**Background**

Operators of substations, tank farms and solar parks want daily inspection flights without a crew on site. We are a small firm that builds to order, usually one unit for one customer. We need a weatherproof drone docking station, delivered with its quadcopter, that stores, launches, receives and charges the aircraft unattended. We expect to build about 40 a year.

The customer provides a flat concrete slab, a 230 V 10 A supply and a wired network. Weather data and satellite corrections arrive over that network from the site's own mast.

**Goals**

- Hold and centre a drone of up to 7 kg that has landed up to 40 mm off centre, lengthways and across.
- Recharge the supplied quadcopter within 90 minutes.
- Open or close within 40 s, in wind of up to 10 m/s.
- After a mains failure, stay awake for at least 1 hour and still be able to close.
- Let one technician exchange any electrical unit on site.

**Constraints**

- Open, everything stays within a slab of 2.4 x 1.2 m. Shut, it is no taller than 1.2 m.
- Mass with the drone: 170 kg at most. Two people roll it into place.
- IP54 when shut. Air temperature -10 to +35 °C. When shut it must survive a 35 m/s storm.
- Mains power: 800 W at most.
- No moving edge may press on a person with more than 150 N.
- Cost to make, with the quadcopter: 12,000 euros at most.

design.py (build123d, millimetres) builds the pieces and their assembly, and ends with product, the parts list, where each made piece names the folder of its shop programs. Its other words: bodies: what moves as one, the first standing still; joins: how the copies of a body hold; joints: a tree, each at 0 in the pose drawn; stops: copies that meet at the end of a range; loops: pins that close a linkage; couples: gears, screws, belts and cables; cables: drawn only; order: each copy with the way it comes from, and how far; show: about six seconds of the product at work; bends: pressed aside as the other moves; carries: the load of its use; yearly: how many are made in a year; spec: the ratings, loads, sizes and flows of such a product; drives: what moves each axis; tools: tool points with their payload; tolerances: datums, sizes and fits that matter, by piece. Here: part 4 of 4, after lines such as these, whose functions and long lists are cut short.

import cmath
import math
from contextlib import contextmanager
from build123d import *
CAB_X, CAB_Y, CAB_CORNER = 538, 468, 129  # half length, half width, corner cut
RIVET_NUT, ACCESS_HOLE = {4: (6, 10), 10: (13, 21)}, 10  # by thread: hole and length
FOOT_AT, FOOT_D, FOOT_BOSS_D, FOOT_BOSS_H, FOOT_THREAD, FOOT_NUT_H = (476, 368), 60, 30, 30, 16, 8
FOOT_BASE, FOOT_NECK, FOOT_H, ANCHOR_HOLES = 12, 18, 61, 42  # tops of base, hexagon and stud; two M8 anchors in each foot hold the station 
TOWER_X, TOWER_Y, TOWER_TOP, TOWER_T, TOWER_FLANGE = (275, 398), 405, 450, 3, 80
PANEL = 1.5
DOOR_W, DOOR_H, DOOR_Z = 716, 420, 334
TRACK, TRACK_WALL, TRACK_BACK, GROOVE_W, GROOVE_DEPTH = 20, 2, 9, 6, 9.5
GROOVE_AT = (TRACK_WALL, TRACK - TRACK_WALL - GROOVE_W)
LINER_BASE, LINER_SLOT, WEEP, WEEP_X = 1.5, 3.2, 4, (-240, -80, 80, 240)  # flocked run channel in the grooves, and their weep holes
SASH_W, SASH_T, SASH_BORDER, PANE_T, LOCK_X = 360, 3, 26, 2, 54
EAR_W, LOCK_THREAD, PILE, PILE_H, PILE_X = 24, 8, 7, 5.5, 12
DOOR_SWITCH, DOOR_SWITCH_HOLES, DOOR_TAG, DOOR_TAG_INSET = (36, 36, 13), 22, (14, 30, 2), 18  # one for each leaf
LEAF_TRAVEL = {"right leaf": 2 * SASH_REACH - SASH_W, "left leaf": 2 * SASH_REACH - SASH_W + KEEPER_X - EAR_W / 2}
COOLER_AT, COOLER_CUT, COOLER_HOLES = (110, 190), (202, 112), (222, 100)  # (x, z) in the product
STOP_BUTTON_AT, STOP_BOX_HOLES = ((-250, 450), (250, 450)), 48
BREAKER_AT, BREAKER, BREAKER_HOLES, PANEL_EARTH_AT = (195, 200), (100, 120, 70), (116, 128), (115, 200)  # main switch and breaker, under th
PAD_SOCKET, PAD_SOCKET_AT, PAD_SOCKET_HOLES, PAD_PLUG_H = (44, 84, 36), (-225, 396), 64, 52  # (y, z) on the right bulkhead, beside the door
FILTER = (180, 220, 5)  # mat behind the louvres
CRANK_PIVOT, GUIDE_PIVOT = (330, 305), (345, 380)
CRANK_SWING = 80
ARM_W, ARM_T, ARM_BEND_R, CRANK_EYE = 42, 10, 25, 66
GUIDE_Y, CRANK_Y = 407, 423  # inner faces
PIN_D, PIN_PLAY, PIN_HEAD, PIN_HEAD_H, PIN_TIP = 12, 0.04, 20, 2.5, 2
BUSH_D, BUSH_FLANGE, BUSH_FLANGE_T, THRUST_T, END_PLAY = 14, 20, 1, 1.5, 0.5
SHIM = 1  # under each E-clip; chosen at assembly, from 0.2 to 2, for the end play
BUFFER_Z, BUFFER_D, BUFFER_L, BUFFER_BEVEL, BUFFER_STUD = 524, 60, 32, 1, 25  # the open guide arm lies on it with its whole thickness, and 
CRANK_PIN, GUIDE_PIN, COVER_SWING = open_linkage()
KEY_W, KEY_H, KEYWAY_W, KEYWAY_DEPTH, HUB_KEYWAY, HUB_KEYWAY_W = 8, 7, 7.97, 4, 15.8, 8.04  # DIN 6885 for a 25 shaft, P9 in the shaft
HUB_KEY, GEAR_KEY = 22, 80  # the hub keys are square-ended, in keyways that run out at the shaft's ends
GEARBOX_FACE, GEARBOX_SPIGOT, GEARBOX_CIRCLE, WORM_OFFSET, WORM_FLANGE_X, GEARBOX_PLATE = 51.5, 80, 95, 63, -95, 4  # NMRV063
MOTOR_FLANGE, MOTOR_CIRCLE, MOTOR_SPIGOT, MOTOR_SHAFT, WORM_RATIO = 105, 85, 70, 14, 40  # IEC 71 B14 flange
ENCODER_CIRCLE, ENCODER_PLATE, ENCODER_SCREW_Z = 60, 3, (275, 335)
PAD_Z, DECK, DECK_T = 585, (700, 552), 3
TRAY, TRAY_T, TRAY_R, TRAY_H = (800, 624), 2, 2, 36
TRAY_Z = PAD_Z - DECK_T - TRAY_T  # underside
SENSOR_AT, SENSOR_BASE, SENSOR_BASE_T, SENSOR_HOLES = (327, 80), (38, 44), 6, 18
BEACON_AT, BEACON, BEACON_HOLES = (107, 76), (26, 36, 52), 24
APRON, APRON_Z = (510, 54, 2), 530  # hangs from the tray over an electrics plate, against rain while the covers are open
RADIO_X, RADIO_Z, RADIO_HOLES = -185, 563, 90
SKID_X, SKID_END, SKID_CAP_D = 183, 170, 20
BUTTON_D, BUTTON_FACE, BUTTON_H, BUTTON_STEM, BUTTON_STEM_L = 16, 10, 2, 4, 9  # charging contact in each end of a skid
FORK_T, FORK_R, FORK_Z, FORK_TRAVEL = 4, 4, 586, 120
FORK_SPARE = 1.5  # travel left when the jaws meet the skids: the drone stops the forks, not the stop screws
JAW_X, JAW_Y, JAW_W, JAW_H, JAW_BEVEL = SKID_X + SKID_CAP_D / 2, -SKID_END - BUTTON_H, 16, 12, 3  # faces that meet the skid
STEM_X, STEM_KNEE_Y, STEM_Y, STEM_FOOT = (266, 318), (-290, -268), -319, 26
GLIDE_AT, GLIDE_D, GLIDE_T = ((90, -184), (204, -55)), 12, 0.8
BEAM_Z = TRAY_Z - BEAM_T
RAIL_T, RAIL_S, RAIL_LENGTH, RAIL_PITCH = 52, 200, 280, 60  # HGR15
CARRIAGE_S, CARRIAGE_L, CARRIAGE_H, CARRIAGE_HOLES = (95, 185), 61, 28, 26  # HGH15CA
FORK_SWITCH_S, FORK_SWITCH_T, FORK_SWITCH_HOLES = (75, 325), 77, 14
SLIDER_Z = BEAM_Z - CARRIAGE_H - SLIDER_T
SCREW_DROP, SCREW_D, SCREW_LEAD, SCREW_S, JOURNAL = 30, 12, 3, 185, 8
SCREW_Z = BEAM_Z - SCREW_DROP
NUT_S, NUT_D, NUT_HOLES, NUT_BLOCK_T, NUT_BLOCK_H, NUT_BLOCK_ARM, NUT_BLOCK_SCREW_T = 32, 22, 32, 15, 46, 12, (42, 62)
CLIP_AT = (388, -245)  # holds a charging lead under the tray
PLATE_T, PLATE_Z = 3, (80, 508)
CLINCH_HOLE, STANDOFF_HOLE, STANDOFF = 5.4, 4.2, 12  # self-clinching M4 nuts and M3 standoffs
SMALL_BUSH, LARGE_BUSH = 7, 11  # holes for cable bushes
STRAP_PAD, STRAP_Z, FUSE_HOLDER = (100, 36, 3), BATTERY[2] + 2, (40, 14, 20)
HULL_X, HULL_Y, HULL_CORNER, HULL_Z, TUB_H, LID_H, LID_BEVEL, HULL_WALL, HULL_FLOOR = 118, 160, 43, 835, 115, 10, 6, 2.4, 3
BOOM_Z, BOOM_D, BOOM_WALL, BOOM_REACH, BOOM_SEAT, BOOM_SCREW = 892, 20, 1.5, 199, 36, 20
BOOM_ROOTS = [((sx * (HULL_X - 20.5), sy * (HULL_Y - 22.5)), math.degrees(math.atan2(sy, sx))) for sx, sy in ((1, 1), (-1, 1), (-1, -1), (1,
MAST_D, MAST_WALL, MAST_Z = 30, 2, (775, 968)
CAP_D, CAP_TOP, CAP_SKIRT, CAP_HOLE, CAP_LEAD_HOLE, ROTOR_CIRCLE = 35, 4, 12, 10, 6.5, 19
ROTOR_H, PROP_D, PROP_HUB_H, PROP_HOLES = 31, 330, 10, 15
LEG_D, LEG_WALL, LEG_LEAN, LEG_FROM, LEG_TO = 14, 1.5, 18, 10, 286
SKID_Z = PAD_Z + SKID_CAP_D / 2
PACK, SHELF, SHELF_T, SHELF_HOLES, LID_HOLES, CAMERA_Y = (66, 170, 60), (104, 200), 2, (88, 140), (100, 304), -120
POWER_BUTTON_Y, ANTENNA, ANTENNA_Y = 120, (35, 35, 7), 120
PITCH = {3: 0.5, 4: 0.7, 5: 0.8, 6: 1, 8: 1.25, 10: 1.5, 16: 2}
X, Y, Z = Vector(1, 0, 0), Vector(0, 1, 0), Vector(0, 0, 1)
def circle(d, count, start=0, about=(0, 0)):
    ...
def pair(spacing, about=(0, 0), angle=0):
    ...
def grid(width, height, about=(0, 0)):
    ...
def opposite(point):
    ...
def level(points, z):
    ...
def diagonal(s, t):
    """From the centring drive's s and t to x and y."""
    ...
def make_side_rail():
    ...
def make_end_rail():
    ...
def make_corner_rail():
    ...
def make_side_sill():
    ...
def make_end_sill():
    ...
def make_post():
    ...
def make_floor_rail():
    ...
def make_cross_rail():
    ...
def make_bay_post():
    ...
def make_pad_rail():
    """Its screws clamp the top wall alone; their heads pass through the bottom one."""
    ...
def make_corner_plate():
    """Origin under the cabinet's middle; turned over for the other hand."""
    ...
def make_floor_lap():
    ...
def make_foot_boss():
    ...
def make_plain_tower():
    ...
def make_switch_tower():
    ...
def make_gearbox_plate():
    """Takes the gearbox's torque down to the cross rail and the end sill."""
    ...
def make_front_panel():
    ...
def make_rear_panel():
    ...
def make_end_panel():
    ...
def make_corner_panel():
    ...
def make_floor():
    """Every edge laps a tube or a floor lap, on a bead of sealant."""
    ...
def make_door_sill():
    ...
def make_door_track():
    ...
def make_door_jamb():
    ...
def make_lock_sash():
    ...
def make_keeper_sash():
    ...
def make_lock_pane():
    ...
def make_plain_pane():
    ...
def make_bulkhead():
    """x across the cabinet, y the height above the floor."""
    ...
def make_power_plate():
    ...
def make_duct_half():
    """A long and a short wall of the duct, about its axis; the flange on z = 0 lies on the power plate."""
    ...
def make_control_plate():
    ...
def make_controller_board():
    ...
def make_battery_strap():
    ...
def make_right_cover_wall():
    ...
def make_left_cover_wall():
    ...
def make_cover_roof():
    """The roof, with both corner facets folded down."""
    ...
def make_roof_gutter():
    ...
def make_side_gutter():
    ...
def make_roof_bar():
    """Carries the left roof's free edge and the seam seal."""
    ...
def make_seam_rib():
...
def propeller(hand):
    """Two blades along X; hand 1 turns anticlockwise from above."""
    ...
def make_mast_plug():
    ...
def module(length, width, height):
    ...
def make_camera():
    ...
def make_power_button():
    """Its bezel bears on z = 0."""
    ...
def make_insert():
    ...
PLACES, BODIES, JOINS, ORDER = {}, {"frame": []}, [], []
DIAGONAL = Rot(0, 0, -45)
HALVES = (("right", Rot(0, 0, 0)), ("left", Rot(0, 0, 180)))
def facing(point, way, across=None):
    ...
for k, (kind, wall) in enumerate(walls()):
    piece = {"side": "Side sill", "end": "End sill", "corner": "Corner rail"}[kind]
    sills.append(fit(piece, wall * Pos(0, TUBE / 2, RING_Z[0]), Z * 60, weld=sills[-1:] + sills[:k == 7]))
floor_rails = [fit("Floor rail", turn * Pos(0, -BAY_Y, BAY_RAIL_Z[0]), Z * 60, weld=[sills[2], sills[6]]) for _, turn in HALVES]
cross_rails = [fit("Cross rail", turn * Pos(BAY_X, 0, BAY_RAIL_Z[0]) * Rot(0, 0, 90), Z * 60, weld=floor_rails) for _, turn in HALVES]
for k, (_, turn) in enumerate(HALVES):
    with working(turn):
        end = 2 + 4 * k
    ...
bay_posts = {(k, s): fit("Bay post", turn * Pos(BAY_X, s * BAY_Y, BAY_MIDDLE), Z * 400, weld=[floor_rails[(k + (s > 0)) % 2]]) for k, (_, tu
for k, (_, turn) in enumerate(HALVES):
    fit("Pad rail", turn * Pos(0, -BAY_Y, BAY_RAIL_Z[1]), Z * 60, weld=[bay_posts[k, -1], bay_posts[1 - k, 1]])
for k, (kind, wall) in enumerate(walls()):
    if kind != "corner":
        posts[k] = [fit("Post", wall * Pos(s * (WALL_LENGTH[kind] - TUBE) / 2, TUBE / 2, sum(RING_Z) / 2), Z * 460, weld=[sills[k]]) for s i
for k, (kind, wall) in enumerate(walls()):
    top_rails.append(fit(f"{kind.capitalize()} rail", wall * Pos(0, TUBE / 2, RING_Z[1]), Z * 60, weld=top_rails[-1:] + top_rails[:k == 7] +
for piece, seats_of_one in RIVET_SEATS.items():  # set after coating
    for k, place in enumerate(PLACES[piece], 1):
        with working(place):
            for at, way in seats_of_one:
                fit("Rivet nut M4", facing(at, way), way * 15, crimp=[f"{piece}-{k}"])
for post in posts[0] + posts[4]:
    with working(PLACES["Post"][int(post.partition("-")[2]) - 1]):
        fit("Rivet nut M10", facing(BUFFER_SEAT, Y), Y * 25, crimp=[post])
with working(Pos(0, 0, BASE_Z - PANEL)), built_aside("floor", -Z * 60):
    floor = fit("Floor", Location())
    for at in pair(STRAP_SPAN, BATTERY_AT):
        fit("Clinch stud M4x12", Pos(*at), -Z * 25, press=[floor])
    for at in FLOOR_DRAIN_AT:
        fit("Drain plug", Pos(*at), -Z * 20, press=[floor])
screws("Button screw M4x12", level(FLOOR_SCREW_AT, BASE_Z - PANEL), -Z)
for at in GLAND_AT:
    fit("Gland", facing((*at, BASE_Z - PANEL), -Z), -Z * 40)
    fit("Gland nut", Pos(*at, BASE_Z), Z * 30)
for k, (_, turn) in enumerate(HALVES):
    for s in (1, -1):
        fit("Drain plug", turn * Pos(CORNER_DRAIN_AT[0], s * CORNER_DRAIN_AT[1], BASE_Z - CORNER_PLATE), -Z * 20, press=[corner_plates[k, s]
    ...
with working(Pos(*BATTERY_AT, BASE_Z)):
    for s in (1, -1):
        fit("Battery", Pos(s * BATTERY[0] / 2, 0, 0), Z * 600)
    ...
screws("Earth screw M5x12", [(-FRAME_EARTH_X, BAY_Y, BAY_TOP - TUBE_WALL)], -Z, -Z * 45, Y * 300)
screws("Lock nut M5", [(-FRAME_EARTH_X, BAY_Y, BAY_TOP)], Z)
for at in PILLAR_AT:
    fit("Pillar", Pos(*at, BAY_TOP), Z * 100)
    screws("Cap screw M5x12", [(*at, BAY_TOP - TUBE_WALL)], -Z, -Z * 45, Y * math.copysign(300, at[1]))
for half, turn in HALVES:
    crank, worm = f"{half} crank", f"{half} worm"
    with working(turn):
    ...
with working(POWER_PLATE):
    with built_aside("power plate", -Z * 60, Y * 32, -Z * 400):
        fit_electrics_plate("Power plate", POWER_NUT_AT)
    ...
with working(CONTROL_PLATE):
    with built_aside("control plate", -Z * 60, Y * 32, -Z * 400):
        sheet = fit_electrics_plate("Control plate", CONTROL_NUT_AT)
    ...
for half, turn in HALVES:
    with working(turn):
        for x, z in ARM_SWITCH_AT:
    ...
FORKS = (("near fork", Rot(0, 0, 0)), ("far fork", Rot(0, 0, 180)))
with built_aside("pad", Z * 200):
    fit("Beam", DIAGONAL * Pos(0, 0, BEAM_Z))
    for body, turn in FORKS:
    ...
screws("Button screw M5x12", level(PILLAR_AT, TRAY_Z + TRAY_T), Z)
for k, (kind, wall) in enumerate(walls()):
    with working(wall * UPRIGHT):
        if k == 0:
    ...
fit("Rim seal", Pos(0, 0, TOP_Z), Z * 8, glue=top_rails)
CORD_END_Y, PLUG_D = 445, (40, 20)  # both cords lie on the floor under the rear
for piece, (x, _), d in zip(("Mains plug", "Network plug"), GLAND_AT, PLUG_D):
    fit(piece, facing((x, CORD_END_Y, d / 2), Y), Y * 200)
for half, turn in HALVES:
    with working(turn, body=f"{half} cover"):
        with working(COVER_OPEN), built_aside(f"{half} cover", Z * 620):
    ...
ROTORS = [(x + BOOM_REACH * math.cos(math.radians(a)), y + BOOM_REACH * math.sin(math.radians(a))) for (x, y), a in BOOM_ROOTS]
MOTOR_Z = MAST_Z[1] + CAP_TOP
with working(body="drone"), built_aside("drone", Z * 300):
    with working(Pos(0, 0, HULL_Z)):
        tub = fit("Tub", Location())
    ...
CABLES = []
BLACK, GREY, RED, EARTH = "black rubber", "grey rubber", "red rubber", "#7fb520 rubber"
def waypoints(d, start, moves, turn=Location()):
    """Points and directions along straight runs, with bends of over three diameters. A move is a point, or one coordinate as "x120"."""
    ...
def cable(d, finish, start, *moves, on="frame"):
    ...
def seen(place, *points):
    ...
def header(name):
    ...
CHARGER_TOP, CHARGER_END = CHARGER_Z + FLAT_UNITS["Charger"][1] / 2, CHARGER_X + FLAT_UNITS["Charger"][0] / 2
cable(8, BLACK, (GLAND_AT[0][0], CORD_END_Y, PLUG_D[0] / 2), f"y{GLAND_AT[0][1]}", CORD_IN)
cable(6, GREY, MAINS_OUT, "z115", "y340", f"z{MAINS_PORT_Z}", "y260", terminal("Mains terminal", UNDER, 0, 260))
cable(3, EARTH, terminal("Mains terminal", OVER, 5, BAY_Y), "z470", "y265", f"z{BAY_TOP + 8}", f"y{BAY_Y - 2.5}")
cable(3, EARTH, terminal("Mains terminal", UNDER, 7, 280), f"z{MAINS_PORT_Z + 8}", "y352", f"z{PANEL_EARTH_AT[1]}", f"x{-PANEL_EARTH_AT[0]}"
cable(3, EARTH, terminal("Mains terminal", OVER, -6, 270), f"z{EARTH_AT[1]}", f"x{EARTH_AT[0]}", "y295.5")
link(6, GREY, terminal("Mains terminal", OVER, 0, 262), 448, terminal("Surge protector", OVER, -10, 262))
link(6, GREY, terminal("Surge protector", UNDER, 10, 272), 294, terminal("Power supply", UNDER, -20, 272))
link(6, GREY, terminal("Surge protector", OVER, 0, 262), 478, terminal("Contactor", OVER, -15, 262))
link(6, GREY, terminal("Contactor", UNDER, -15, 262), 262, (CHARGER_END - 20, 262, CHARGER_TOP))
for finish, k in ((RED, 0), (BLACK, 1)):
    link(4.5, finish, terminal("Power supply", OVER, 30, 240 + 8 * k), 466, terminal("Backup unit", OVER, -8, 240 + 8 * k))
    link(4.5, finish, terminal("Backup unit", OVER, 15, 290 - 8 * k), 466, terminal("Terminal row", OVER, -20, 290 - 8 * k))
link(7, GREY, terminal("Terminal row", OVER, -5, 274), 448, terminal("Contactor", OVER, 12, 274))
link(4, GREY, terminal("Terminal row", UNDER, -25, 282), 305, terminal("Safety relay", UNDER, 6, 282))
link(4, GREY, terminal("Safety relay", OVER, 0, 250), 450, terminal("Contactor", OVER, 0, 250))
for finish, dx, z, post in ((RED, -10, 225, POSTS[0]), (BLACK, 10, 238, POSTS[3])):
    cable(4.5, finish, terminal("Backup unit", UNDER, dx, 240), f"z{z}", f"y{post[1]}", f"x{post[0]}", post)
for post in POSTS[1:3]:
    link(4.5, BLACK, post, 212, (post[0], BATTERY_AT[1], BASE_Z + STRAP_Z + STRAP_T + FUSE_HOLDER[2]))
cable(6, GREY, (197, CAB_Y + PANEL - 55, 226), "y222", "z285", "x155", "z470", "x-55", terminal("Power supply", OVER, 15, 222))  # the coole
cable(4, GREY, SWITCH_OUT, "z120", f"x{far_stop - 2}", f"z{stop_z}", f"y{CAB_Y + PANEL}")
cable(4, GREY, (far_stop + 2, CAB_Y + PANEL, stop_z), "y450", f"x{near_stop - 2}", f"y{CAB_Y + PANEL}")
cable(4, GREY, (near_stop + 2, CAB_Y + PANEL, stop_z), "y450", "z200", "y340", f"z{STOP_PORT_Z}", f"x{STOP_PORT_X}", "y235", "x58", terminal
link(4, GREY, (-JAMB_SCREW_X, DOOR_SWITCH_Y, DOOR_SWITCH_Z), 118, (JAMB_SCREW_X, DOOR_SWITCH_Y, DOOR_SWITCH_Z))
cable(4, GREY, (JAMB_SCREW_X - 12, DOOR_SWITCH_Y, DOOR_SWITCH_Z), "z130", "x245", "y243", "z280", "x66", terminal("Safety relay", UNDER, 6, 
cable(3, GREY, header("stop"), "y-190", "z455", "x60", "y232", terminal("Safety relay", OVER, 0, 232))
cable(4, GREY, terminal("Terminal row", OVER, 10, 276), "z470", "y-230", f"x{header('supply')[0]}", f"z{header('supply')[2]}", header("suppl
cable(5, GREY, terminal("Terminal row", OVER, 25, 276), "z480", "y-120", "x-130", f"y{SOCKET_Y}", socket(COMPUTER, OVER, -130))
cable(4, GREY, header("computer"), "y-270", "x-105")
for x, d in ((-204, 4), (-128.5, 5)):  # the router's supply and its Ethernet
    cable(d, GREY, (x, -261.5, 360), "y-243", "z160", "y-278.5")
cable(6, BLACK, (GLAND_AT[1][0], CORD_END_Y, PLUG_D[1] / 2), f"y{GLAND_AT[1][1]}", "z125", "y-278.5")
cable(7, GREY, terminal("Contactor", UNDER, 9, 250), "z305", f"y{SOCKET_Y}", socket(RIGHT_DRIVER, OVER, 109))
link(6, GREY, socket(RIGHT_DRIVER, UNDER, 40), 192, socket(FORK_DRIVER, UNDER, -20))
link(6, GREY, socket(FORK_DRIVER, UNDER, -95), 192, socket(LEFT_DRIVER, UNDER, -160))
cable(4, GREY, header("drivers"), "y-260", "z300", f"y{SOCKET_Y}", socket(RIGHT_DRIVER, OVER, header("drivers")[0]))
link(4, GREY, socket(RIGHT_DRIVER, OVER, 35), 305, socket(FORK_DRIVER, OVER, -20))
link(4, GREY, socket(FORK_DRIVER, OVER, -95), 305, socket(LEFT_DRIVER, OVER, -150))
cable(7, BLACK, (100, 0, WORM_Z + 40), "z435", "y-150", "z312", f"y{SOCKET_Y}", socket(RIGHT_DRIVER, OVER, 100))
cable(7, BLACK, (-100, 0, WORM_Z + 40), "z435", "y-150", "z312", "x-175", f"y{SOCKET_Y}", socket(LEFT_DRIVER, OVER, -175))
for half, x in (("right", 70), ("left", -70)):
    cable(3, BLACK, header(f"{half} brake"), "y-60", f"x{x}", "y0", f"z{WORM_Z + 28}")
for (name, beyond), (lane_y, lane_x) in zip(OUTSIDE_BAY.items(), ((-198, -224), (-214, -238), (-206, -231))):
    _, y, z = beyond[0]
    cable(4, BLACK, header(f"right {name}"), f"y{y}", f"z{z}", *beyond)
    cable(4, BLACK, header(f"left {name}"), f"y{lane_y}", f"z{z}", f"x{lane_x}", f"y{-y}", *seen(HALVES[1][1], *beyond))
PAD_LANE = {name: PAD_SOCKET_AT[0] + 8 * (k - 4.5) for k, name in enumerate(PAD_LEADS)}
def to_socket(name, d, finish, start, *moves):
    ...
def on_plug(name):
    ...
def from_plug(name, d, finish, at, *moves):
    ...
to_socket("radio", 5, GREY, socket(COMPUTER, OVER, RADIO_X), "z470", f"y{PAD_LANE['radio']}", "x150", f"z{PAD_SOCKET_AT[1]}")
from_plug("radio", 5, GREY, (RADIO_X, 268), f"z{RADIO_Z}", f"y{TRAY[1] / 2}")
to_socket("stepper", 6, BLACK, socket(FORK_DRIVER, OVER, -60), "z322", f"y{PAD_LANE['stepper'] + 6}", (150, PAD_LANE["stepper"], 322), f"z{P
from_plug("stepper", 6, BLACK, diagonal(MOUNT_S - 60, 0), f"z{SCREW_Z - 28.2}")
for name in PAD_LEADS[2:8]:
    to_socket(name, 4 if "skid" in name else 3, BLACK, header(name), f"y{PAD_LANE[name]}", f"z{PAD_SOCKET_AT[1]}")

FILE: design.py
for half, at, lamp in zip(("right", "left"), opposite(SENSOR_AT), opposite(BEACON_AT)):
    from_plug(f"{half} skid", 4, BLACK, at, f"z{PAD_Z + SENSOR_BASE_T}")
    from_plug(f"{half} beacon", 3, BLACK, lamp, f"z{PAD_Z + BEACON[2] - 5}")
for name, s in zip(("forks clamped", "forks open"), FORK_SWITCH_S):
    from_plug(name, 3, BLACK, diagonal(s, FORK_SWITCH_T + 28), f"z{BEAM_Z - 6}", (*diagonal(s, FORK_SWITCH_T + 6), BEAM_Z - 6))

# charging: each lead hangs in a loop from its clip to the fork's stem, and climbs along the stem's edge, within its thickness, to the contact
cable(3, GREY, header("charger"), "y-180", "z250", f"x{CHARGER_END - 50}", "y270", f"z{CHARGER_TOP}")
STEM_MIDDLE, STEM_EDGE, RISE_Y = sum(STEM_X) / 2, (STEM_X[0] - 3.5, STEM_Y + FORK_T / 2), PAD_LANE["near fork"]
for (body, turn), finish, (z, x, y, lane) in zip(FORKS, (RED, BLACK), ((190, -20, -170, 502), (140, -10, -162, 506))):
    to_socket(body, 3, finish, (CHARGER_END, 280, z), f"x{x}", f"y{y}", f"z{PAD_SOCKET_AT[1]}", f"x{170 - x}", f"y{PAD_LANE[body]}")
    clip = seen(turn, (CLIP_AT[0], RISE_Y, lane), (CLIP_AT[0], RISE_Y, TRAY_Z - 7), (CLIP_AT[0], -272, TRAY_Z - 7), (CLIP_AT[0], -272, 515))
    fixed = waypoints(3, on_plug(body), [f"z{lane}", *[f"x{clip[0][0]}"] * (body == "far fork"), *clip])
    stem = [f"z{SLIDER_Z - 7.5}", (*STEM_EDGE, SLIDER_Z - 7.5), f"z{SKID_Z}", (STEM_X[0], STEM_KNEE_Y[1], SKID_Z), (SKID_X, -212, SKID_Z), f"y{JAW_Y - CONTACT_L}"]
    moving = waypoints(3, (STEM_MIDDLE, -298, 515), stem, turn)
    CABLES.append({"d": 3, "finish": finish, "through": [["frame", *p] for p in fixed] + [[body, *p] for p in moving]})

# drone
TOP_OF_SHELF = HULL_Z + SHELF_Z + SHELF_T
for (x, y), angle in BOOM_ROOTS:
    side, lead = (math.copysign(1, x), math.copysign(1, y)), circle(ROTOR_CIRCLE, 1, 45, (BOOM_REACH, 0))[0]
    boom = seen(Pos(x, y) * Rot(0, 0, angle), (-BOOM_SEAT - 16, 5, BOOM_Z), (lead[0], 5, BOOM_Z), (*lead, MAST_Z[1] - 10), (*lead, MOTOR_Z))
    cable(6, BLACK, (28 * side[0], 20 * side[1], TOP_OF_SHELF + 6), f"x{60 * side[0]}", *boom, on="drone")
for (_, turn), finish in zip(HALVES, (RED, BLACK)):
    top = Vector(SKID_X, 0, SKID_Z) + LEG_WAY * (LEG_TO + 32)
    for y in (-1.2, 1.2):
        button = math.copysign(SKID_END - BUTTON_STEM_L, y)
        way = [(SKID_X, button, SKID_Z), (SKID_X, y, SKID_Z), (top.X, y, top.Z), (64, y, top.Z), (64, y, HULL_Z + 40), (PACK[0] / 2, y, HULL_Z + 40)]
        cable(2.2, finish, *seen(turn, *way), on="drone")
for finish, y in ((RED, -10), (BLACK, 10)):
    cable(6.5, finish, (PACK[0] / 2, y, HULL_Z + 53), "x72", "z938", "x15", f"z{TOP_OF_SHELF + 12}", on="drone")
cable(3, GREY, (0, POWER_BUTTON_Y, HULL_Z + 12), f"z{HULL_Z + 35}", f"y{PACK[1] / 2}", on="drone")
for s in (1, -1):
    cable(2, BLACK, (5, s * ANTENNA_Y, HULL_Z + TUB_H + LID_H - HULL_WALL - ANTENNA[2]), "z930", f"y{66 + 12 * s}", f"z{TOP_OF_SHELF + 18}", on="drone")
cable(4, GREY, (-12, -15, TOP_OF_SHELF + 12), "z930", "y-50", f"z{TOP_OF_SHELF + 16}", on="drone")
cable(4, GREY, (-3, -75, TOP_OF_SHELF + 16), "z942", "y66", f"z{TOP_OF_SHELF + 18}", on="drone")
cable(4, GREY, (0, -91, TOP_OF_SHELF + 8), f"y{CAMERA_Y}", f"z{HULL_Z + HULL_FLOOR + 20}", on="drone")

# ================================================================ product
STEEL, SHEET, ALLOY = "mild steel S235", "aluminium 5052-H32", "aluminium 6061-T6"
FRAME_GREY, PANEL_GREY, COVER_GREY, ARM_GREY = "#8f8c90 paint", "#c6c3c7 paint", "#a39fa3 paint", "#6f686c paint"
MADE = {
    (STEEL, FRAME_GREY): ["Side sill", "End sill", "Side rail", "End rail", "Corner rail", "Post", "Floor rail", "Cross rail", "Bay post", "Pad rail", "Corner plate", "Floor lap", "Foot boss", "Plain tower", "Switch tower", "Gearbox plate"],
    (SHEET, PANEL_GREY): ["Front panel", "Rear panel", "End panel", "Corner panel", "Floor"],
    (SHEET, COVER_GREY): ["Right cover wall", "Left cover wall", "Cover roof", "Roof gutter", "Side gutter", "Seam rib"],
    ("aluminium 6063-T6", COVER_GREY): ["Roof bar"],
    (SHEET, "#c3b4c8 paint"): ["Control plate", "Power plate", "Bulkhead"],
    (SHEET, "aluminium"): ["Battery strap", "Encoder plate", "Duct half", "Shelf"],
    (SHEET, "#77737a anodised aluminium"): ["Lock sash", "Keeper sash"],
    (SHEET, "#f0eff2 paint"): ["Tray"],
    (SHEET, "#e2e29a paint"): ["Deck"],
    (SHEET, "#46d81e paint"): ["Fork"],
    ("aluminium 6063-T6", "#77737a anodised aluminium"): ["Door sill", "Door track", "Door jamb"],
    (ALLOY, ARM_GREY): ["Crank", "Guide arm", "Pivot bar"],
    (ALLOY, "anodised aluminium"): ["Short boss", "Long boss", "Pillar", "Beam", "Screw block", "Motor mount", "Nut block", "Slider"],
    (ALLOY, "#4a4a4e anodised aluminium"): ["Boom", "Mast", "Motor cap", "Leg", "Skid", "Skid tee"],
    ("stainless steel 303", "stainless steel"): ["Tower pin", "Crank pin", "Guide pin", "Crank hub"],
    ("stainless steel 304", "stainless steel"): ["Cross shaft"],
    ("brass C360", "gold"): ["Contact button"],
    ("acrylic", "clear"): ["Lock pane", "Plain pane"],
    ("acetal (POM)", "#26331c plastic"): ["Jaw", "Sensor base"],
    ("ASA", "#3c3c40 plastic"): ["Tub", "Skid cap"],
    ("ASA", "#c9c9c7 plastic"): ["Lid"],
    ("ASA", "white plastic"): ["Beacon post"],
    ("FR4", "green"): ["Controller board"],
}


def threads(d, starts, way, depth, male=False, pitch=None):
    return [{"male": male, "d": d, "pitch": pitch or PITCH[d], "from": list(p), "to": list(Vector(p) + way * depth)} for p in starts]


def unit(name, material, finish, grams, tapped=()):
    return {"bought": name, "material": material, "finish": finish, "grams": grams, **({"threads": tapped} if tapped else {})}


STANDARDS = {"Cap screw": "ISO4762", "Earth screw": "ISO4762", "Button screw": "ISO7380", "Countersunk screw": "ISO10642", "Set screw": "ISO4026", "Tapping screw": "TAPPING", "Dowel": "ISO2338",
             "Lock nut": "ISO10511", "Thin nut": "ISO4035", "Washer": "ISO7089", "Clinch nut": "CLINCH", "Clinch stud": "STUD", "Standoff": "STANDOFF"}
CLINCHED, A2 = ("CLINCH", "STUD", "STANDOFF"), {"material": "stainless steel 304", "finish": "stainless steel"}
ORIGIN = [(0, 0, 0)]
GEARBOX, GEAR_MOTOR = "worm gearbox NMRV063 40:1, hollow shaft 25, 230 N m", "brushless gear motor 24 V 50 W 3000 rpm, planetary 50:1, spring-applied brake with hand release"
FLANGE_BEARING, RING_ENCODER = "flange bearing UCF205, sealed", "absolute magnetic hollow-shaft encoder 25 mm, 24 V, RS-485, IP67"
LEAD_SCREW, STEPPER = "lead screw Tr12x3, left and right thread, with two bronze flange nuts", "closed-loop stepper motor NEMA 23, 24 V 3 A 1.2 N m"
OUTRUNNER, CASTER, STOP = "brushless outrunner motor 2820, 22 V 450 W 420 KV", "swivel caster 50 mm, 80 kg", "emergency stop button in box IP65, 2 NC, 24 V"
PAD_CONNECTOR, RUN_CHANNEL = "rectangular connector 40 poles 10 A with locking levers, IP65", "flocked EPDM run channel 6 x 9.5 for a 3 mm leaf, cut to length"
BOUGHT = {
    **{piece: {"bought": f"{STANDARDS[kind]} {size}", **({} if STANDARDS[kind] in CLINCHED else A2)} for piece in PLACES for kind, _, size in [piece.rpartition(" ")] if kind in STANDARDS},
    "E-clip": {"bought": "DIN6799 10", **A2},
    **{f"Rivet nut M{d}": unit(f"rivet nut M{d}, knurled, small head", "steel", "zinc steel", grams, threads(d, [(0, 0, -0.4 * RIVET_NUT[d][1])], -Z, 0.6 * RIVET_NUT[d][1])) for d, grams in ((4, 1.1), (10, 8))},
    "Bulkhead grommet": unit("rubber grommet for a 55 hole in 1.5 sheet", "rubber EPDM", "black rubber", 6),
    "Plate grommet": unit("rubber grommet for a 55 hole in 3 sheet", "rubber EPDM", "black rubber", 7),
    "Small cable bush": unit("ribbed rubber cable bush for a 7 hole", "rubber EPDM", "black rubber", 0.2),
    "Large cable bush": unit("ribbed rubber cable bush for an 11 hole", "rubber EPDM", "black rubber", 0.2),
    "Cable clip": unit("self-adhesive cable clip", "PA6", "black plastic", 1),
    "Drain plug": unit("ribbed rubber drain plug for a 12 hole, with a stainless mesh of 0.3", "rubber EPDM", "black rubber", 1),
    "Pad socket": unit(PAD_CONNECTOR, "aluminium A380", "grey paint", 170, threads(4, level(pair(PAD_SOCKET_HOLES), 0), Z, 10)),
    "Pad plug": unit(PAD_CONNECTOR, "aluminium A380", "grey paint", 150),
    "Shim": unit("shim ring DIN 988 12 x 18 x 1", "stainless steel", "stainless steel", 1.1),
    "Mains plug": unit("mains plug 230 V 16 A with earth, IP44", "PA6 V0", "black plastic", 70),
    "Network plug": unit("network plug RJ45, IP67", "PA6", "black plastic", 15),
    "Mains terminal": unit("feed-through terminals 230 V 16 A: live, neutral, earth", "PA6 V0", "grey plastic", 45),
    "Gland": {"bought": "GLAND M16"},
    "Gland nut": unit("gland lock nut M16x1.5", "PA6", "grey plastic", 2, threads(16, ORIGIN, Z, 5, pitch=1.5)),
    "Insert": {"bought": "INSERT M3x4"},
    "Bearing inner": {"bought": "BEARING 608"},
    "Bearing outer": {"bought": "BEARING 608"},
    "Bush": unit("flanged polymer plain bush 12 x 14 x 11", "acetal (POM)", "dark grey plastic", 1),
    "Thrust washer": unit("polymer thrust washer 12 x 24 x 1.5", "acetal (POM)", "dark grey plastic", 0.7),
    "Gear key": unit("parallel key DIN 6885 A 8 x 7 x 80", "steel C45", "steel", 34),
    "Hub key": unit("parallel key DIN 6885 B 8 x 7 x 22", "steel C45", "steel", 10),
    "Caster fork": unit(CASTER, "steel", "zinc steel", 150),
    "Caster wheel": unit(CASTER, "PA6", "dark grey plastic", 45),
    "Foot": unit("bolt-down levelling foot M16, swivel base 60 with two holes 9", "stainless steel", "stainless steel", 190, threads(FOOT_THREAD, [(0, 0, FOOT_NECK)], Z, FOOT_H - FOOT_NECK, male=True)),
    "Handle": unit("snap-in recessed handle 130 x 60", "PA6", "#38383a plastic", 40),
    "Rim seal": unit("EPDM lip seal 12 x 10, self-adhesive, 30 N a metre", "rubber EPDM", "black rubber", 155) | {"flexible": True},
    "Seam seal": unit("hollow EPDM sponge seal 12 x 12, self-adhesive, 30 N a metre", "foam", "black rubber", 40),
    "Duct gasket": unit("EPDM sponge strip 11 x 6, self-adhesive", "foam", "black rubber", 7),
    "Track liner": unit(RUN_CHANNEL, "rubber EPDM", "black rubber", 25),
    "Jamb liner": unit(RUN_CHANNEL, "rubber EPDM", "black rubber", 15),
    "Door switch": unit("coded RFID safety switch 24 V, two channels, range 15, IP67", "PBT-GF30", "dark grey plastic", 30),
    "Door tag": unit("flat self-adhesive RFID tag for a safety switch", "PBT-GF30", "dark grey plastic", 1),
    "Pile strip": unit("pile weather strip 7 x 5.5, self-adhesive", "felt", "dark grey plastic", 4),
    "Filter mat": unit("filter foam 30 ppi, 5 thick", "foam", "#a39fa3 plastic", 6),
    "Apron": unit("EPDM rubber strip 54 x 2, with an adhesive edge", "rubber EPDM", "#c6c3c7 rubber", 65),
    "Strap pad": unit("EPDM sponge strip 36 x 3, self-adhesive", "foam", "black rubber", 2),
    "Glide": unit("nylon glide 12 x 0.8, self-adhesive", "PA6", "white plastic", 0.2),
    "Door lock": unit("push lock for sliding doors, bolt 5 with a stroke of 8", "zinc", "black plastic", 35, threads(LOCK_THREAD, ORIGIN, -Z, 8, male=True, pitch=1)),
    "Buffer": unit("stop roller 60 x 32, rubber on a steel core 28, with stud M10 x 25", "rubber EPDM", "black rubber", 255, threads(10, ORIGIN, -Z, BUFFER_STUD, male=True)),
    "Bearing housing": unit(FLANGE_BEARING, "cast iron", "#3f5f70 paint", 640),
    "Bearing ring": unit(FLANGE_BEARING, "bearing steel 100Cr6", "steel", 140, threads(6, [(17, 0, 31.5)], -X, 4.5)),
    "Gearbox": unit(GEARBOX, "aluminium A380", "#8fa3b0 paint", 3300, threads(8, level(circle(GEARBOX_CIRCLE, 4, 45), -GEARBOX_FACE), Z, 16) + threads(6, [(WORM_FLANGE_X, y, z) for y, z in circle(MOTOR_CIRCLE, 4, 45, (WORM_OFFSET, 0))], X, 10)),
    "Worm wheel": unit(GEARBOX, "phosphor bronze", "bronze", 2300),
    "Worm": unit(GEARBOX, "case-hardening steel 16MnCr5", "steel", 500),
    "Gear motor": unit(GEAR_MOTOR, "aluminium", "black paint", 1750),
    "Gear motor shaft": unit(GEAR_MOTOR, "steel C45", "steel", 300),
    "Encoder": unit(RING_ENCODER, "aluminium", "aluminium", 130, threads(3, level(circle(ENCODER_CIRCLE, 3), 0), Z, 8)),
    "Encoder ring": unit(RING_ENCODER, "aluminium", "aluminium", 90, threads(6, [(19, 0, 35)], -X, 6.5)),
    "Arm switch": unit("inductive proximity switch M8x1, 24 V, 3 mm on all metals, with lock nut", "stainless steel", "stainless steel", 15, threads(8, ORIGIN, -Z, TOWER_T + 0.5, male=True, pitch=1)),
    "Rail": unit("profile rail HGR15 x 280", "bearing steel 100Cr6", "steel", 405),
    "Carriage": unit("linear guide block HGH15CA with wipers", "bearing steel 100Cr6", "steel", 180, threads(4, level(grid(CARRIAGE_HOLES, CARRIAGE_HOLES), CARRIAGE_H), -Z, 6)),
    "Lead screw": unit(LEAD_SCREW, "stainless steel 304", "stainless steel", 290),
    "Lead nut": unit(LEAD_SCREW, "phosphor bronze", "bronze", 120, threads(4, level(pair(NUT_HOLES, angle=90), -7), Z, 7)),
    "Coupling": unit("clamp coupling 8 x 8, 25 x 30", "aluminium", "aluminium", 33),
    "Stepper": unit(STEPPER, "steel", "black paint", 850),
    "Stepper rotor": unit(STEPPER, "steel", "steel", 250),
    "Fork switch": unit("inductive proximity switch 28 x 12 x 12, 24 V, senses 4 mm to its side", "PBT-GF30", "yellow plastic", 12),
    "Skid sensor": unit("photoelectric sensor with background suppression, set to 150 mm, 24 V IP67", "PC", "#d8d8d8 plastic", 15, threads(3, level(pair(SENSOR_HOLES, angle=90), 0), Z, 8)),
    "Beacon": unit("LED 5 mm, near infrared, 1.5 V 0.07 W", "acrylic", "clear", 0.3),
    "Radio": unit("UWB ranging and telemetry radio 24 V 3 W IP67", "ASA", "white plastic", 160, threads(4, [(x, 0, 0) for x, _ in pair(RADIO_HOLES)], Y, 10)),
    "Contact": unit("screw-in spring-loaded charging contact pin M5, ball nose, 15 A, stroke 3, 4 N at half stroke", "brass", "gold", 3, threads(CONTACT_D, [(0, 0, JAW_W)], -Z, JAW_W - 1.5, male=True)),
    "DIN rail": unit("DIN rail TS 35 x 7.5", "steel", "zinc steel", 150),
    "End clamp": unit("screw end clamp, clip for a DIN rail", "PA6 V0", "grey plastic", 12),
    "Breaker": unit("main switch 230 V 16 A with two auxiliary contacts, and behind it a residual-current breaker 230 V 10 A 30 mA, in an IP65 box for five modules with a lockable flap and three glands", "PA6 V0", "light grey plastic", 700, threads(4, level(grid(*BREAKER_HOLES), 0), Z, 8)),
    "Surge protector": unit("surge protector type 2, 230 V", "PA6 V0", "light grey plastic", 220),
    "Power supply": unit("DIN rail power supply 230 V to 24 V 20 A 480 W", "aluminium", "aluminium", 1500),
    "Backup unit": unit("DC backup unit and battery charger 24 V 20 A, fused", "aluminium", "aluminium", 450),
    "Safety relay": unit("two-channel safety relay 24 V", "PA6 V0", "yellow plastic", 180),
    "Contactor": unit("four-pole contactor 25 A, coil 24 V", "PA6 V0", "dark grey plastic", 480),
    "Terminal row": unit("fused distribution terminals 24 V 20 A", "PA6 V0", "grey plastic", 120),
    "Charger": unit("lithium battery charger 230 V to 25.2 V 10 A, fused, dead until its sense input finds a battery's voltage the right way round", "aluminium", "aluminium", 1000),
    "Cover driver": unit("brushless motor driver 24 V 4 A peak, with current limit, RS-485", "aluminium", "black paint", 200),
    "Fork driver": unit("closed-loop stepper driver 24 V 5 A, RS-485", "aluminium", "black paint", 250),
    "Computer": unit("fanless edge computer 24 V 15 W", "aluminium", "dark grey paint", 600),
    "Router": unit("Ethernet router 24 V 5 W", "aluminium", "dark grey paint", 230),
    "Battery": unit("sealed lead battery 12 V 7.2 Ah", "ABS", "dark grey plastic", 2200),
    "Battery fuse": unit("blade fuse 25 A in a holder with a self-adhesive base", "PA6 V0", "black plastic", 15),
    "Cooler": unit("thermoelectric cabinet cooler and heater 24 V 100 W IP55, with gasket, fuse, fans, thermostat and thermal cut-out", "aluminium", "aluminium", 2400, threads(4, level(grid(*COOLER_HOLES), 0), Z, 8)),
    "Stop box": unit(STOP, "PC", "yellow plastic", 130, threads(4, level(pair(STOP_BOX_HOLES), 0), Z, 8)),
    "Stop button": unit(STOP, "PA6", "red plastic", 25),
    "Rotor stator": unit(OUTRUNNER, "aluminium", "#4a4a4e anodised aluminium", 85, threads(3, level(circle(ROTOR_CIRCLE, 4), 0), Z, 6)),
    "Rotor bell": unit(OUTRUNNER, "steel", "#4a4a4e anodised aluminium", 55, threads(3, level(pair(PROP_HOLES), ROTOR_H), -Z, 4.8)),
    "Left propeller": unit("propeller 13 x 4.5 CCW", "PA6-GF30", "#dcdcdc plastic", 26),
    "Right propeller": unit("propeller 13 x 4.5 CW", "PA6-GF30", "#dcdcdc plastic", 26),
    "Mast plug": unit("ribbed tube plug 30 x 2", "LDPE", "#3c3c40 plastic", 4),
    "Camera": unit("landing camera module 5 V 1 W", "aluminium", "black plastic", 25),
    "Flight battery": unit("lithium battery 6S 22.2 V 10 Ah with protection, balancer, thermistor, heating foil, power switch, XT90 plug, and a charging port that is blocked but for a 100 kohm sense resistor", "PC", "dark grey plastic", 1450),
    "Power button": unit("sealed push button 8 mm, 24 V 1 A, IP67", "stainless steel", "stainless steel", 5, threads(8, ORIGIN, -Z, 12, male=True, pitch=1)),
    "Speed controller": unit("four-way speed controller 6S 45 A with 5 V converter", "aluminium", "black paint", 45),
    "Flight controller": unit("flight controller with telemetry radio and UWB tag 5 V 3 W", "aluminium", "dark grey paint", 60),
    "Satellite receiver": unit("RTK satellite receiver 5 V, takes its heading from two antennas", "ABS", "black plastic", 50),
    "Antenna": unit("active satellite patch antenna 35 x 35, self-adhesive", "ABS", "black plastic", 25),
}
FLIGHT = [0, 600]


def joint(name, kind, on, moves, at, axis, turn=Location(), **more):
    place = turn * facing(at, axis)
    return {"name": name, "type": kind, "on": on, "moves": moves, "at": [round(v, 4) for v in place.position], "axis": [round(v, 6) for v in Plane(place).z_dir], **more}


# The right cover shuts first and opens last, since its gutter lies under the left one's edge: the left waits COVER_WAIT short of shut.
# A buzzer warns first, and the last ten degrees are crept at 1 degree a second. Over the whole stroke, to the very end, a driver stops and
# backs off at 40 N m above the torque that it has learnt for that angle, seals included: 120 N at the foot of the seam and 70 N at the roof.
# Cover drive: 0.16 N m at 2.6 A x 50 x 40 x 0.47 = 150 N m; the driver's limit of 4 A gives 230 N m, the gearbox's rating.
COVER_WAIT = 20
JOINTS, LOOPS, COUPLES, DRIVES = [], [], [], []
for k, (half, turn) in enumerate(HALVES, 1):
    spot = lambda p, y=0: (p[0], y, p[1])
    JOINTS.append(joint(f"{half} cover", "hinge", "frame", f"{half} crank", spot(CRANK_PIVOT), -Y, turn, range=[0, CRANK_SWING], **({"after": {"right cover": CRANK_SWING}} if half == "left" else {})))
    JOINTS.append(joint(f"{half} crank pin", "hinge", f"{half} crank", f"{half} cover", spot(CRANK_PIN, CRANK_Y + ARM_T / 2), -Y, turn))
    JOINTS.append(joint(f"{half} worm", "hinge", "frame", f"{half} worm", (CRANK_PIVOT[0], 0, CRANK_PIVOT[1] + WORM_OFFSET), X, turn))
    for s in (1, -1):
        guide, y = f"{half} guide {'ab'[s < 0]}", s * (GUIDE_Y + ARM_T / 2)
        JOINTS.append(joint(guide, "hinge", "frame", guide, spot(GUIDE_PIVOT, y), -Y, turn))
        pin = joint("", "", "", "", spot(GUIDE_PIN, y), -Y, turn)
        LOOPS.append({"between": [guide, f"{half} cover"], "at": pin["at"], "axis": pin["axis"]})
    COUPLES.append({"follows": f"{half} worm", "drive": f"{half} cover", "ratio": WORM_RATIO, "between": [f"Worm-{k}", f"Worm wheel-{k}"], "unit": True})
    DRIVES.append({"joint": f"{half} cover", "by": [f"Gear motor-{k}", f"Gear motor shaft-{k}"], "rated": 150, "peak": 230, "speed": 9, "brake": True})
for name, turn in FORKS:
    JOINTS.append(joint(name, "slide", "frame", name, (sum(CARRIAGE_S) / 2, RAIL_T, BEAM_Z - 10), X, turn * DIAGONAL, range=[-FORK_SPARE, FORK_TRAVEL]))
JOINTS.append(joint("lead screw", "hinge", "frame", "lead screw", (0, 0, SCREW_Z), X, DIAGONAL))
COUPLES.append({"follows": "lead screw", "drive": "near fork", "ratio": -360 / SCREW_LEAD, "between": ["Lead screw-1", "Lead nut-1"], "unit": True})
COUPLES.append({"follows": "far fork", "drive": "lead screw", "ratio": -SCREW_LEAD / 360, "between": ["Lead nut-2", "Lead screw-1"], "unit": True})
DRIVES.append({"joint": "near fork", "by": ["Stepper-1", "Stepper rotor-1"], "rated": 70, "peak": 100, "speed": 30})  # both forks: 35 N each, held there by the driver's current limit; 50 N each if the screw's efficiency is 0.5
for s, leaf, groove in ((-1, "left leaf", GROOVE_AT[0]), (1, "right leaf", GROOVE_AT[1])):
    JOINTS.append(joint(leaf, "slide", "frame", leaf, (s * SASH_W / 2, -CAB_Y - PANEL - groove - GROOVE_W / 2, DOOR_Z), -s * X, range=[0, LEAF_TRAVEL[leaf]]))
JOINTS.append(joint("flight", "slide", "frame", "drone", (0, 0, PAD_Z), Z, range=FLIGHT, loose=True))
for k, at in enumerate(ROTORS, 1):
    JOINTS.append(joint(f"rotor {k}", "hinge", "drone", f"rotor {k}", (*at, MOTOR_Z + ROTOR_H / 2), Z if k % 2 else -Z))
    DRIVES.append({"joint": f"rotor {k}", "by": [f"Rotor stator-{k}", f"Rotor bell-{k}"], "rated": 0.35, "peak": 0.45, "speed": 46800})


def rotors(turns):
    return {f"rotor {k}": 360 * turns for k in range(1, 5)}


def copies(piece, shape):
    return [place * shape for place in PLACES[piece]]


if __name__ == "__main__":
    assembly = Compound(children=[
        *copies("Side sill", make_side_sill()),  # Side sill
        *copies("Corner rail", make_corner_rail()),  # Corner rail
        *copies("End sill", make_end_sill()),  # End sill
        *copies("Floor rail", make_floor_rail()),  # Floor rail
        *copies("Cross rail", make_cross_rail()),  # Cross rail
        *copies("Corner plate", make_corner_plate()),  # Corner plate
        *copies("Floor lap", make_floor_lap()),  # Floor lap
        *copies("Foot boss", make_foot_boss()),  # Foot boss
        *copies("Plain tower", make_plain_tower()),  # Plain tower
        *copies("Switch tower", make_switch_tower()),  # Switch tower
        *copies("Gearbox plate", make_gearbox_plate()),  # Gearbox plate
        *copies("Bay post", make_bay_post()),  # Bay post
        *copies("Pad rail", make_pad_rail()),  # Pad rail
        *copies("Post", make_post()),  # Post
        *copies("Side rail", make_side_rail()),  # Side rail
        *copies("End rail", make_end_rail()),  # End rail
        *copies("Floor", make_floor()),  # Floor
        *copies("Battery strap", make_battery_strap()),  # Battery strap
        *copies("Pillar", make_pillar()),  # Pillar
        *copies("Bulkhead", make_bulkhead()),  # Bulkhead
        *copies("Encoder plate", make_encoder_plate()),  # Encoder plate
        *copies("Cross shaft", make_cross_shaft()),  # Cross shaft
        *copies("Crank hub", make_crank_hub()),  # Crank hub
        *copies("Power plate", make_power_plate()),  # Power plate
        *copies("Duct half", make_duct_half()),  # Duct half
        *copies("Control plate", make_control_plate()),  # Control plate
        *copies("Controller board", make_controller_board()),  # Controller board
        *copies("Short boss", make_short_boss()),  # Short boss
        *copies("Guide arm", make_guide_arm()),  # Guide arm
        *copies("Tower pin", make_tower_pin()),  # Tower pin
        *copies("Crank", make_crank()),  # Crank
        *copies("Beam", make_beam()),  # Beam
        *copies("Nut block", make_nut_block()),  # Nut block
        *copies("Screw block", make_screw_block()),  # Screw block
        *copies("Motor mount", make_motor_mount()),  # Motor mount
        *copies("Slider", make_slider()),  # Slider
        *copies("Tray", make_tray()),  # Tray
        *copies("Deck", make_deck()),  # Deck
        *copies("Sensor base", make_sensor_base()),  # Sensor base
        *copies("Beacon post", make_beacon_post()),  # Beacon post
        *copies("Fork", make_fork()),  # Fork
        *copies("Jaw", make_jaw()),  # Jaw
        *copies("Front panel", make_front_panel()),  # Front panel
        *copies("Door sill", make_door_sill()),  # Door sill
        *copies("Door track", make_door_track()),  # Door track
        *copies("Door jamb", make_door_jamb()),  # Door jamb
        *copies("Keeper sash", make_keeper_sash()),  # Keeper sash
        *copies("Plain pane", make_plain_pane()),  # Plain pane

        *copies("Lock sash", make_lock_sash()),  # Lock sash
        *copies("Lock pane", make_lock_pane()),  # Lock pane
        *copies("Corner panel", make_corner_panel()),  # Corner panel
        *copies("End panel", make_end_panel()),  # End panel
        *copies("Rear panel", make_rear_panel()),  # Rear panel
        *copies("Right cover wall", make_right_cover_wall()),  # Right cover wall
        *copies("Left cover wall", make_left_cover_wall()),  # Left cover wall
        *copies("Cover roof", make_cover_roof()),  # Cover roof
        *copies("Roof bar", make_roof_bar()),  # Roof bar
        *copies("Seam rib", make_seam_rib()),  # Seam rib
        *copies("Roof gutter", make_roof_gutter()),  # Roof gutter
        *copies("Side gutter", make_side_gutter()),  # Side gutter
        *copies("Pivot bar", make_pivot_bar()),  # Pivot bar
        *copies("Long boss", make_long_boss()),  # Long boss
        *copies("Crank pin", make_crank_pin()),  # Crank pin
        *copies("Guide pin", make_guide_pin()),  # Guide pin
        *copies("Tub", make_tub()),  # Tub
        *copies("Boom", make_boom()),  # Boom
        *copies("Mast", make_mast()),  # Mast
        *copies("Motor cap", make_motor_cap()),  # Motor cap
        *copies("Skid tee", make_skid_tee()),  # Skid tee
        *copies("Skid", make_skid()),  # Skid
        *copies("Leg", make_leg()),  # Leg
        *copies("Skid cap", make_skid_cap()),  # Skid cap
        *copies("Contact button", make_contact_button()),  # Contact button
        *copies("Shelf", make_shelf()),  # Shelf
        *copies("Lid", make_lid()),  # Lid
        *copies("Rivet nut M4", rivet_nut(4)),  # Rivet nut M4
        *copies("Rivet nut M10", rivet_nut(10)),  # Rivet nut M10
        *copies("Gland", make_gland()),  # Gland
        *copies("Gland nut", nut(16, 22, 5)),  # Gland nut
        *copies("Drain plug", make_drain_plug()),  # Drain plug
        *copies("Caster fork", make_caster_fork()),  # Caster fork
        *copies("Caster wheel", make_caster_wheel()),  # Caster wheel
        *copies("Foot", make_foot()),  # Foot
        *copies("Battery", make_battery()),  # Battery
        *copies("Strap pad", pad(*STRAP_PAD)),  # Strap pad
        *copies("Battery fuse", module(*FUSE_HOLDER)),  # Battery fuse
        *copies("Bulkhead grommet", grommet(PANEL)),  # Bulkhead grommet
        *copies("Pad socket", make_pad_socket()),  # Pad socket
        *copies("Pad plug", make_pad_plug()),  # Pad plug
        *copies("Bearing housing", make_bearing_housing()),  # Bearing housing
        *copies("Bearing ring", make_bearing_ring()),  # Bearing ring
        *copies("Gearbox", make_gearbox()),  # Gearbox
        *copies("Worm wheel", make_worm_wheel()),  # Worm wheel
        *copies("Worm", make_worm()),  # Worm
        *copies("Encoder", make_encoder()),  # Encoder
        *copies("Encoder ring", make_encoder_ring()),  # Encoder ring
        *copies("Gear key", make_gear_key()),  # Gear key
        *copies("Hub key", pad(HUB_KEY, KEY_W, KEY_H)),  # Hub key
        *copies("Gear motor", make_gear_motor()),  # Gear motor
        *copies("Gear motor shaft", make_gear_motor_shaft()),  # Gear motor shaft
        *copies("Plate grommet", grommet(PLATE_T)),  # Plate grommet
        *copies("DIN rail", make_din_rail()),  # DIN rail
        *copies("End clamp", make_end_clamp()),  # End clamp
        *copies("Mains terminal", din_unit("Mains terminal")),  # Mains terminal
        *copies("Surge protector", din_unit("Surge protector")),  # Surge protector
        *copies("Power supply", din_unit("Power supply")),  # Power supply
        *copies("Backup unit", din_unit("Backup unit")),  # Backup unit
        *copies("Safety relay", din_unit("Safety relay")),  # Safety relay
        *copies("Contactor", din_unit("Contactor")),  # Contactor
        *copies("Terminal row", din_unit("Terminal row")),  # Terminal row
        *copies("Charger", flat_unit("Charger")),  # Charger
        *copies("Computer", flat_unit("Computer")),  # Computer
        *copies("Cover driver", flat_unit("Cover driver")),  # Cover driver
        *copies("Fork driver", flat_unit("Fork driver")),  # Fork driver
        *copies("Router", flat_unit("Router")),  # Router
        *copies("Arm switch", make_arm_switch()),  # Arm switch
        *copies("Buffer", make_buffer()),  # Buffer
        *copies("Thrust washer", ring(PIN_D + 0.2, 24, THRUST_T)),  # Thrust washer
        *copies("Bush", make_bush()),  # Bush
        *copies("E-clip", make_e_clip()),  # E-clip
        *copies("Shim", ring(PIN_D, 18, SHIM)),  # Shim
        *copies("Rail", make_rail()),  # Rail
        *copies("Carriage", make_carriage()),  # Carriage
        *copies("Fork switch", make_fork_switch()),  # Fork switch
        *copies("Lead screw", make_lead_screw()),  # Lead screw
        *copies("Lead nut", make_lead_nut()),  # Lead nut
        *copies("Bearing inner", ring(JOURNAL, 12.5, BEARING_608[1])),  # Bearing inner
        *copies("Bearing outer", ring(12.6, *BEARING_608)),  # Bearing outer
        *copies("Coupling", make_coupling()),  # Coupling
        *copies("Stepper", make_stepper()),  # Stepper
        *copies("Stepper rotor", make_stepper_rotor()),  # Stepper rotor
        *copies("Cable clip", make_cable_clip()),  # Cable clip
        *copies("Small cable bush", cable_bush(SMALL_BUSH, TRAY_T + DECK_T)),  # Small cable bush
        *copies("Large cable bush", cable_bush(LARGE_BUSH, PANEL)),  # Large cable bush
        *copies("Apron", pad(*APRON)),  # Apron
        *copies("Skid sensor", make_skid_sensor()),  # Skid sensor
        *copies("Beacon", make_beacon()),  # Beacon
        *copies("Glide", disc(GLIDE_D, GLIDE_T)),  # Glide
        *copies("Contact", make_contact()),  # Contact
        *copies("Radio", make_radio()),  # Radio
        *copies("Door lock", make_door_lock()),  # Door lock
        *copies("Pile strip", pad(PILE, DOOR_H - 2 * TRACK - 4, PILE_H)),  # Pile strip
        *copies("Track liner", liner(DOOR_W, WEEP_X)),  # Track liner
        *copies("Jamb liner", liner(DOOR_H)),  # Jamb liner
        *copies("Door switch", make_door_switch()),  # Door switch
        *copies("Door tag", pad(*DOOR_TAG)),  # Door tag
        *copies("Handle", make_handle()),  # Handle
        *copies("Cooler", make_cooler()),  # Cooler
        *copies("Duct gasket", make_duct_gasket()),  # Duct gasket
        *copies("Breaker", make_breaker()),  # Breaker
        *copies("Stop box", make_stop_box()),  # Stop box
        *copies("Stop button", make_stop_button()),  # Stop button
        *copies("Rim seal", make_rim_seal()),  # Rim seal
        *copies("Mains plug", plug(PLUG_D[0], 80)),  # Mains plug
        *copies("Network plug", plug(PLUG_D[1], 50)),  # Network plug
        *copies("Filter mat", pad(*FILTER)),  # Filter mat
        *copies("Seam seal", make_seam_seal()),  # Seam seal
        *copies("Insert", make_insert()),  # Insert
        *copies("Mast plug", make_mast_plug()),  # Mast plug
        *copies("Rotor stator", make_rotor_stator()),  # Rotor stator
        *copies("Rotor bell", make_rotor_bell()),  # Rotor bell
        *copies("Left propeller", propeller(1)),  # Left propeller
        *copies("Right propeller", propeller(-1)),  # Right propeller
        *copies("Camera", make_camera()),  # Camera
        *copies("Flight battery", module(*PACK)),  # Flight battery
        *copies("Speed controller", module(56, 56, 12)),  # Speed controller
        *copies("Flight controller", module(44, 54, 16)),  # Flight controller
        *copies("Satellite receiver", module(52, 52, 18)),  # Satellite receiver
        *copies("Antenna", module(*ANTENNA)),  # Antenna
        *copies("Power button", make_power_button()),  # Power button
        *copies("Button screw M3x6", button_screw(3, 6)),  # Button screw M3x6
        *copies("Button screw M3x8", button_screw(3, 8)),  # Button screw M3x8
        *copies("Button screw M4x12", button_screw(4, 12)),  # Button screw M4x12
        *copies("Button screw M4x20", button_screw(4, 20)),  # Button screw M4x20
        *copies("Button screw M4x8", button_screw(4, 8)),  # Button screw M4x8
        *copies("Button screw M5x12", button_screw(5, 12)),  # Button screw M5x12
        *copies("Cap screw M10x30", cap_screw(10, 30)),  # Cap screw M10x30
        *copies("Cap screw M3x14", cap_screw(3, 14)),  # Cap screw M3x14
        *copies("Cap screw M3x16", cap_screw(3, 16)),  # Cap screw M3x16
        *copies("Cap screw M3x18", cap_screw(3, 18)),  # Cap screw M3x18
        *copies("Cap screw M3x40", cap_screw(3, 40)),  # Cap screw M3x40
        *copies("Cap screw M3x6", cap_screw(3, 6)),  # Cap screw M3x6
        *copies("Cap screw M3x8", cap_screw(3, 8)),  # Cap screw M3x8
        *copies("Cap screw M4x12", cap_screw(4, 12)),  # Cap screw M4x12
        *copies("Cap screw M4x14", cap_screw(4, 14)),  # Cap screw M4x14
        *copies("Cap screw M4x16", cap_screw(4, 16)),  # Cap screw M4x16
        *copies("Cap screw M4x25", cap_screw(4, 25)),  # Cap screw M4x25
        *copies("Cap screw M4x8", cap_screw(4, 8)),  # Cap screw M4x8
        *copies("Cap screw M5x12", cap_screw(5, 12)),  # Cap screw M5x12
        *copies("Cap screw M5x16", cap_screw(5, 16)),  # Cap screw M5x16
        *copies("Cap screw M5x20", cap_screw(5, 20)),  # Cap screw M5x20
        *copies("Cap screw M5x8", cap_screw(5, 8)),  # Cap screw M5x8
        *copies("Cap screw M6x20", cap_screw(6, 20)),  # Cap screw M6x20
        *copies("Cap screw M6x8", cap_screw(6, 8)),  # Cap screw M6x8
        *copies("Cap screw M8x16", cap_screw(8, 16)),  # Cap screw M8x16
        *copies("Clinch nut M4", clinch_nut()),  # Clinch nut M4
        *copies("Clinch stud M4x12", clinch_stud(4, 12)),  # Clinch stud M4x12
        *copies("Clinch stud M5x18", clinch_stud(5, 18)),  # Clinch stud M5x18
        *copies("Countersunk screw M4x12", countersunk_screw(4, 12)),  # Countersunk screw M4x12
        *copies("Countersunk screw M4x16", countersunk_screw(4, 16)),  # Countersunk screw M4x16
        *copies("Dowel 8x24", make_dowel()),  # Dowel 8x24
        *copies("Earth screw M5x12", cap_screw(5, 12)),  # Earth screw M5x12
        *copies("Lock nut M10", lock_nut(10, 16, 8.4, 11.4)),  # Lock nut M10
        *copies("Lock nut M3", lock_nut(3, 5.5, 2.4, 4)),  # Lock nut M3
        *copies("Lock nut M4", lock_nut(4, 7, 3.2, 5)),  # Lock nut M4
        *copies("Lock nut M5", lock_nut(5, 8, 4.7, 6.2)),  # Lock nut M5
        *copies("Set screw M6x16", set_screw(6, 16)),  # Set screw M6x16
        *copies("Set screw M6x6", set_screw(6, 6)),  # Set screw M6x6
        *copies("Standoff M3x12", ring(3, STANDOFF_HOLE, STANDOFF)),  # Standoff M3x12
        *copies("Tapping screw 2.9x13", tapping_screw(2.9, 13)),  # Tapping screw 2.9x13
        *copies("Tapping screw 3.5x32", tapping_screw(3.5, 32)),  # Tapping screw 3.5x32
        *copies("Thin nut M16", nut(FOOT_THREAD, 24, FOOT_NUT_H)),  # Thin nut M16
        *copies("Thin nut M8x1", nut(LOCK_THREAD, 13, 4)),  # Thin nut M8x1
        *copies("Washer M4", ring(4.3, 9, 0.8)),  # Washer M4
    ])

product = {
    "name": "Drone docking station with quadcopter",
    "yearly": 40,
    "pieces": {**{piece: {"folder": piece.lower().replace(" ", "_"), "material": material, "finish": finish} for (material, finish), pieces in MADE.items() for piece in pieces}, **BOUGHT},
    "bodies": BODIES,
    "joins": JOINS,
    "joints": JOINTS,
    "loops": LOOPS,
    "couples": COUPLES,
    "drives": DRIVES,
    "stops": [{"joint": f"{half} cover", "at": 0, "between": [f"Guide arm-{2 * k + 1}", f"Buffer-{2 * k + 1}"]} for k, (half, _) in enumerate(HALVES)],
    "bends": [["Rim seal-1", copy] for copy in ("Right cover wall-1", "Left cover wall-1", "Side gutter-1", "Side gutter-2", "Seam rib-1", "Seam rib-2", "Seam seal-1")],
    "tools": [{"on": "Deck-1", "at": [0, 0, PAD_Z], "payload_kg": 7}],
    # Rails: 230 V 10 A from the cord, through the main switch, breaker and surge protector, with an earth screw each on the frame, the power plate and the rear panel.
    #   24 V 20 A from the supply, held up by the backup unit and two 12 V batteries with a 25 A fuse between them, to the fused terminals:
    #     logic 2 A (board, brakes, computer, router, radio, safety relay), drives 4 + 4 + 3 A through the contactor, on 1.5 mm2; with the cooler, 17.5 A at most.
    #   25.2 V 10 A from the charger, whose mains also passes the contactor, to the two fork contacts.
    #   5 V and 3.3 V are made on the controller board. The drone runs on its 22.2 V battery, 80 A peak on two 8 mm2 leads, and 5 V from its speed controller.
    # Cover motors (2.6 A, 4 A peak): each its own 4 A driver and a 7 mm cable with the Hall signals. Brakes (0.4 A): board outputs, 3 mm cables.
    # Stepper (3 A) and its encoder: the 5 A fork driver, one 6 mm cable. The drivers and both shaft encoders hang on the board's RS-485 bus.
    # Arm switches, fork switches and skid sensors: eight board inputs, each its own cable. Beacons and the charger's enable: board outputs.
    # Stop buttons, door switches and the main switch's auxiliary contacts: in series on both channels of the safety relay, which drops the contactor
    #   and reports to a ninth input. So an open door, or the main switch locked off, leaves the drives dead on the batteries too.
    # Cooler and its fans (4.5 A): straight from the supply, 6 mm cable. It keeps the electrics bay; the covers' louvres air the drone, whose battery
    #   warms itself from the contacts in frost and takes no charge above 45 C.
    # Rotors (20 A peak): the 45 A speed controller, three 1.5 mm2 cores in a 6 mm cable in each boom. The button under the hull switches the battery off.
    # Wind, rain and the satellite corrections come over the network from the site's own mast.
    "cables": CABLES,
    "order": ORDER,
    "tolerances": {"together": [["Crank", "Crank hub"]]},
    "show": [
        {"move": {"near fork": FORK_TRAVEL}, "seconds": 0.7},
        {"move": {"flight": FLIGHT[1] / 2, **rotors(3)}, "seconds": 1},
        {"move": {"flight": 0, **rotors(6)}, "seconds": 1},
        {"move": {"near fork": 0}, "seconds": 0.7},
        {"move": {"right cover": CRANK_SWING, "left cover": CRANK_SWING - COVER_WAIT}, "seconds": 1.3},
        {"move": {"left cover": CRANK_SWING}, "seconds": 0.5},
        {"move": {"left cover": CRANK_SWING - COVER_WAIT}, "seconds": 0.4},
        {"move": {"right cover": 0, "left cover": 0}, "seconds": 1.1},
    ],
    "carries": [{"on": ["Deck-1"], "newtons": 70}],
    "spec": {"grams": 131000, "volts": 230, "watts": 800, "ip": 54},
}
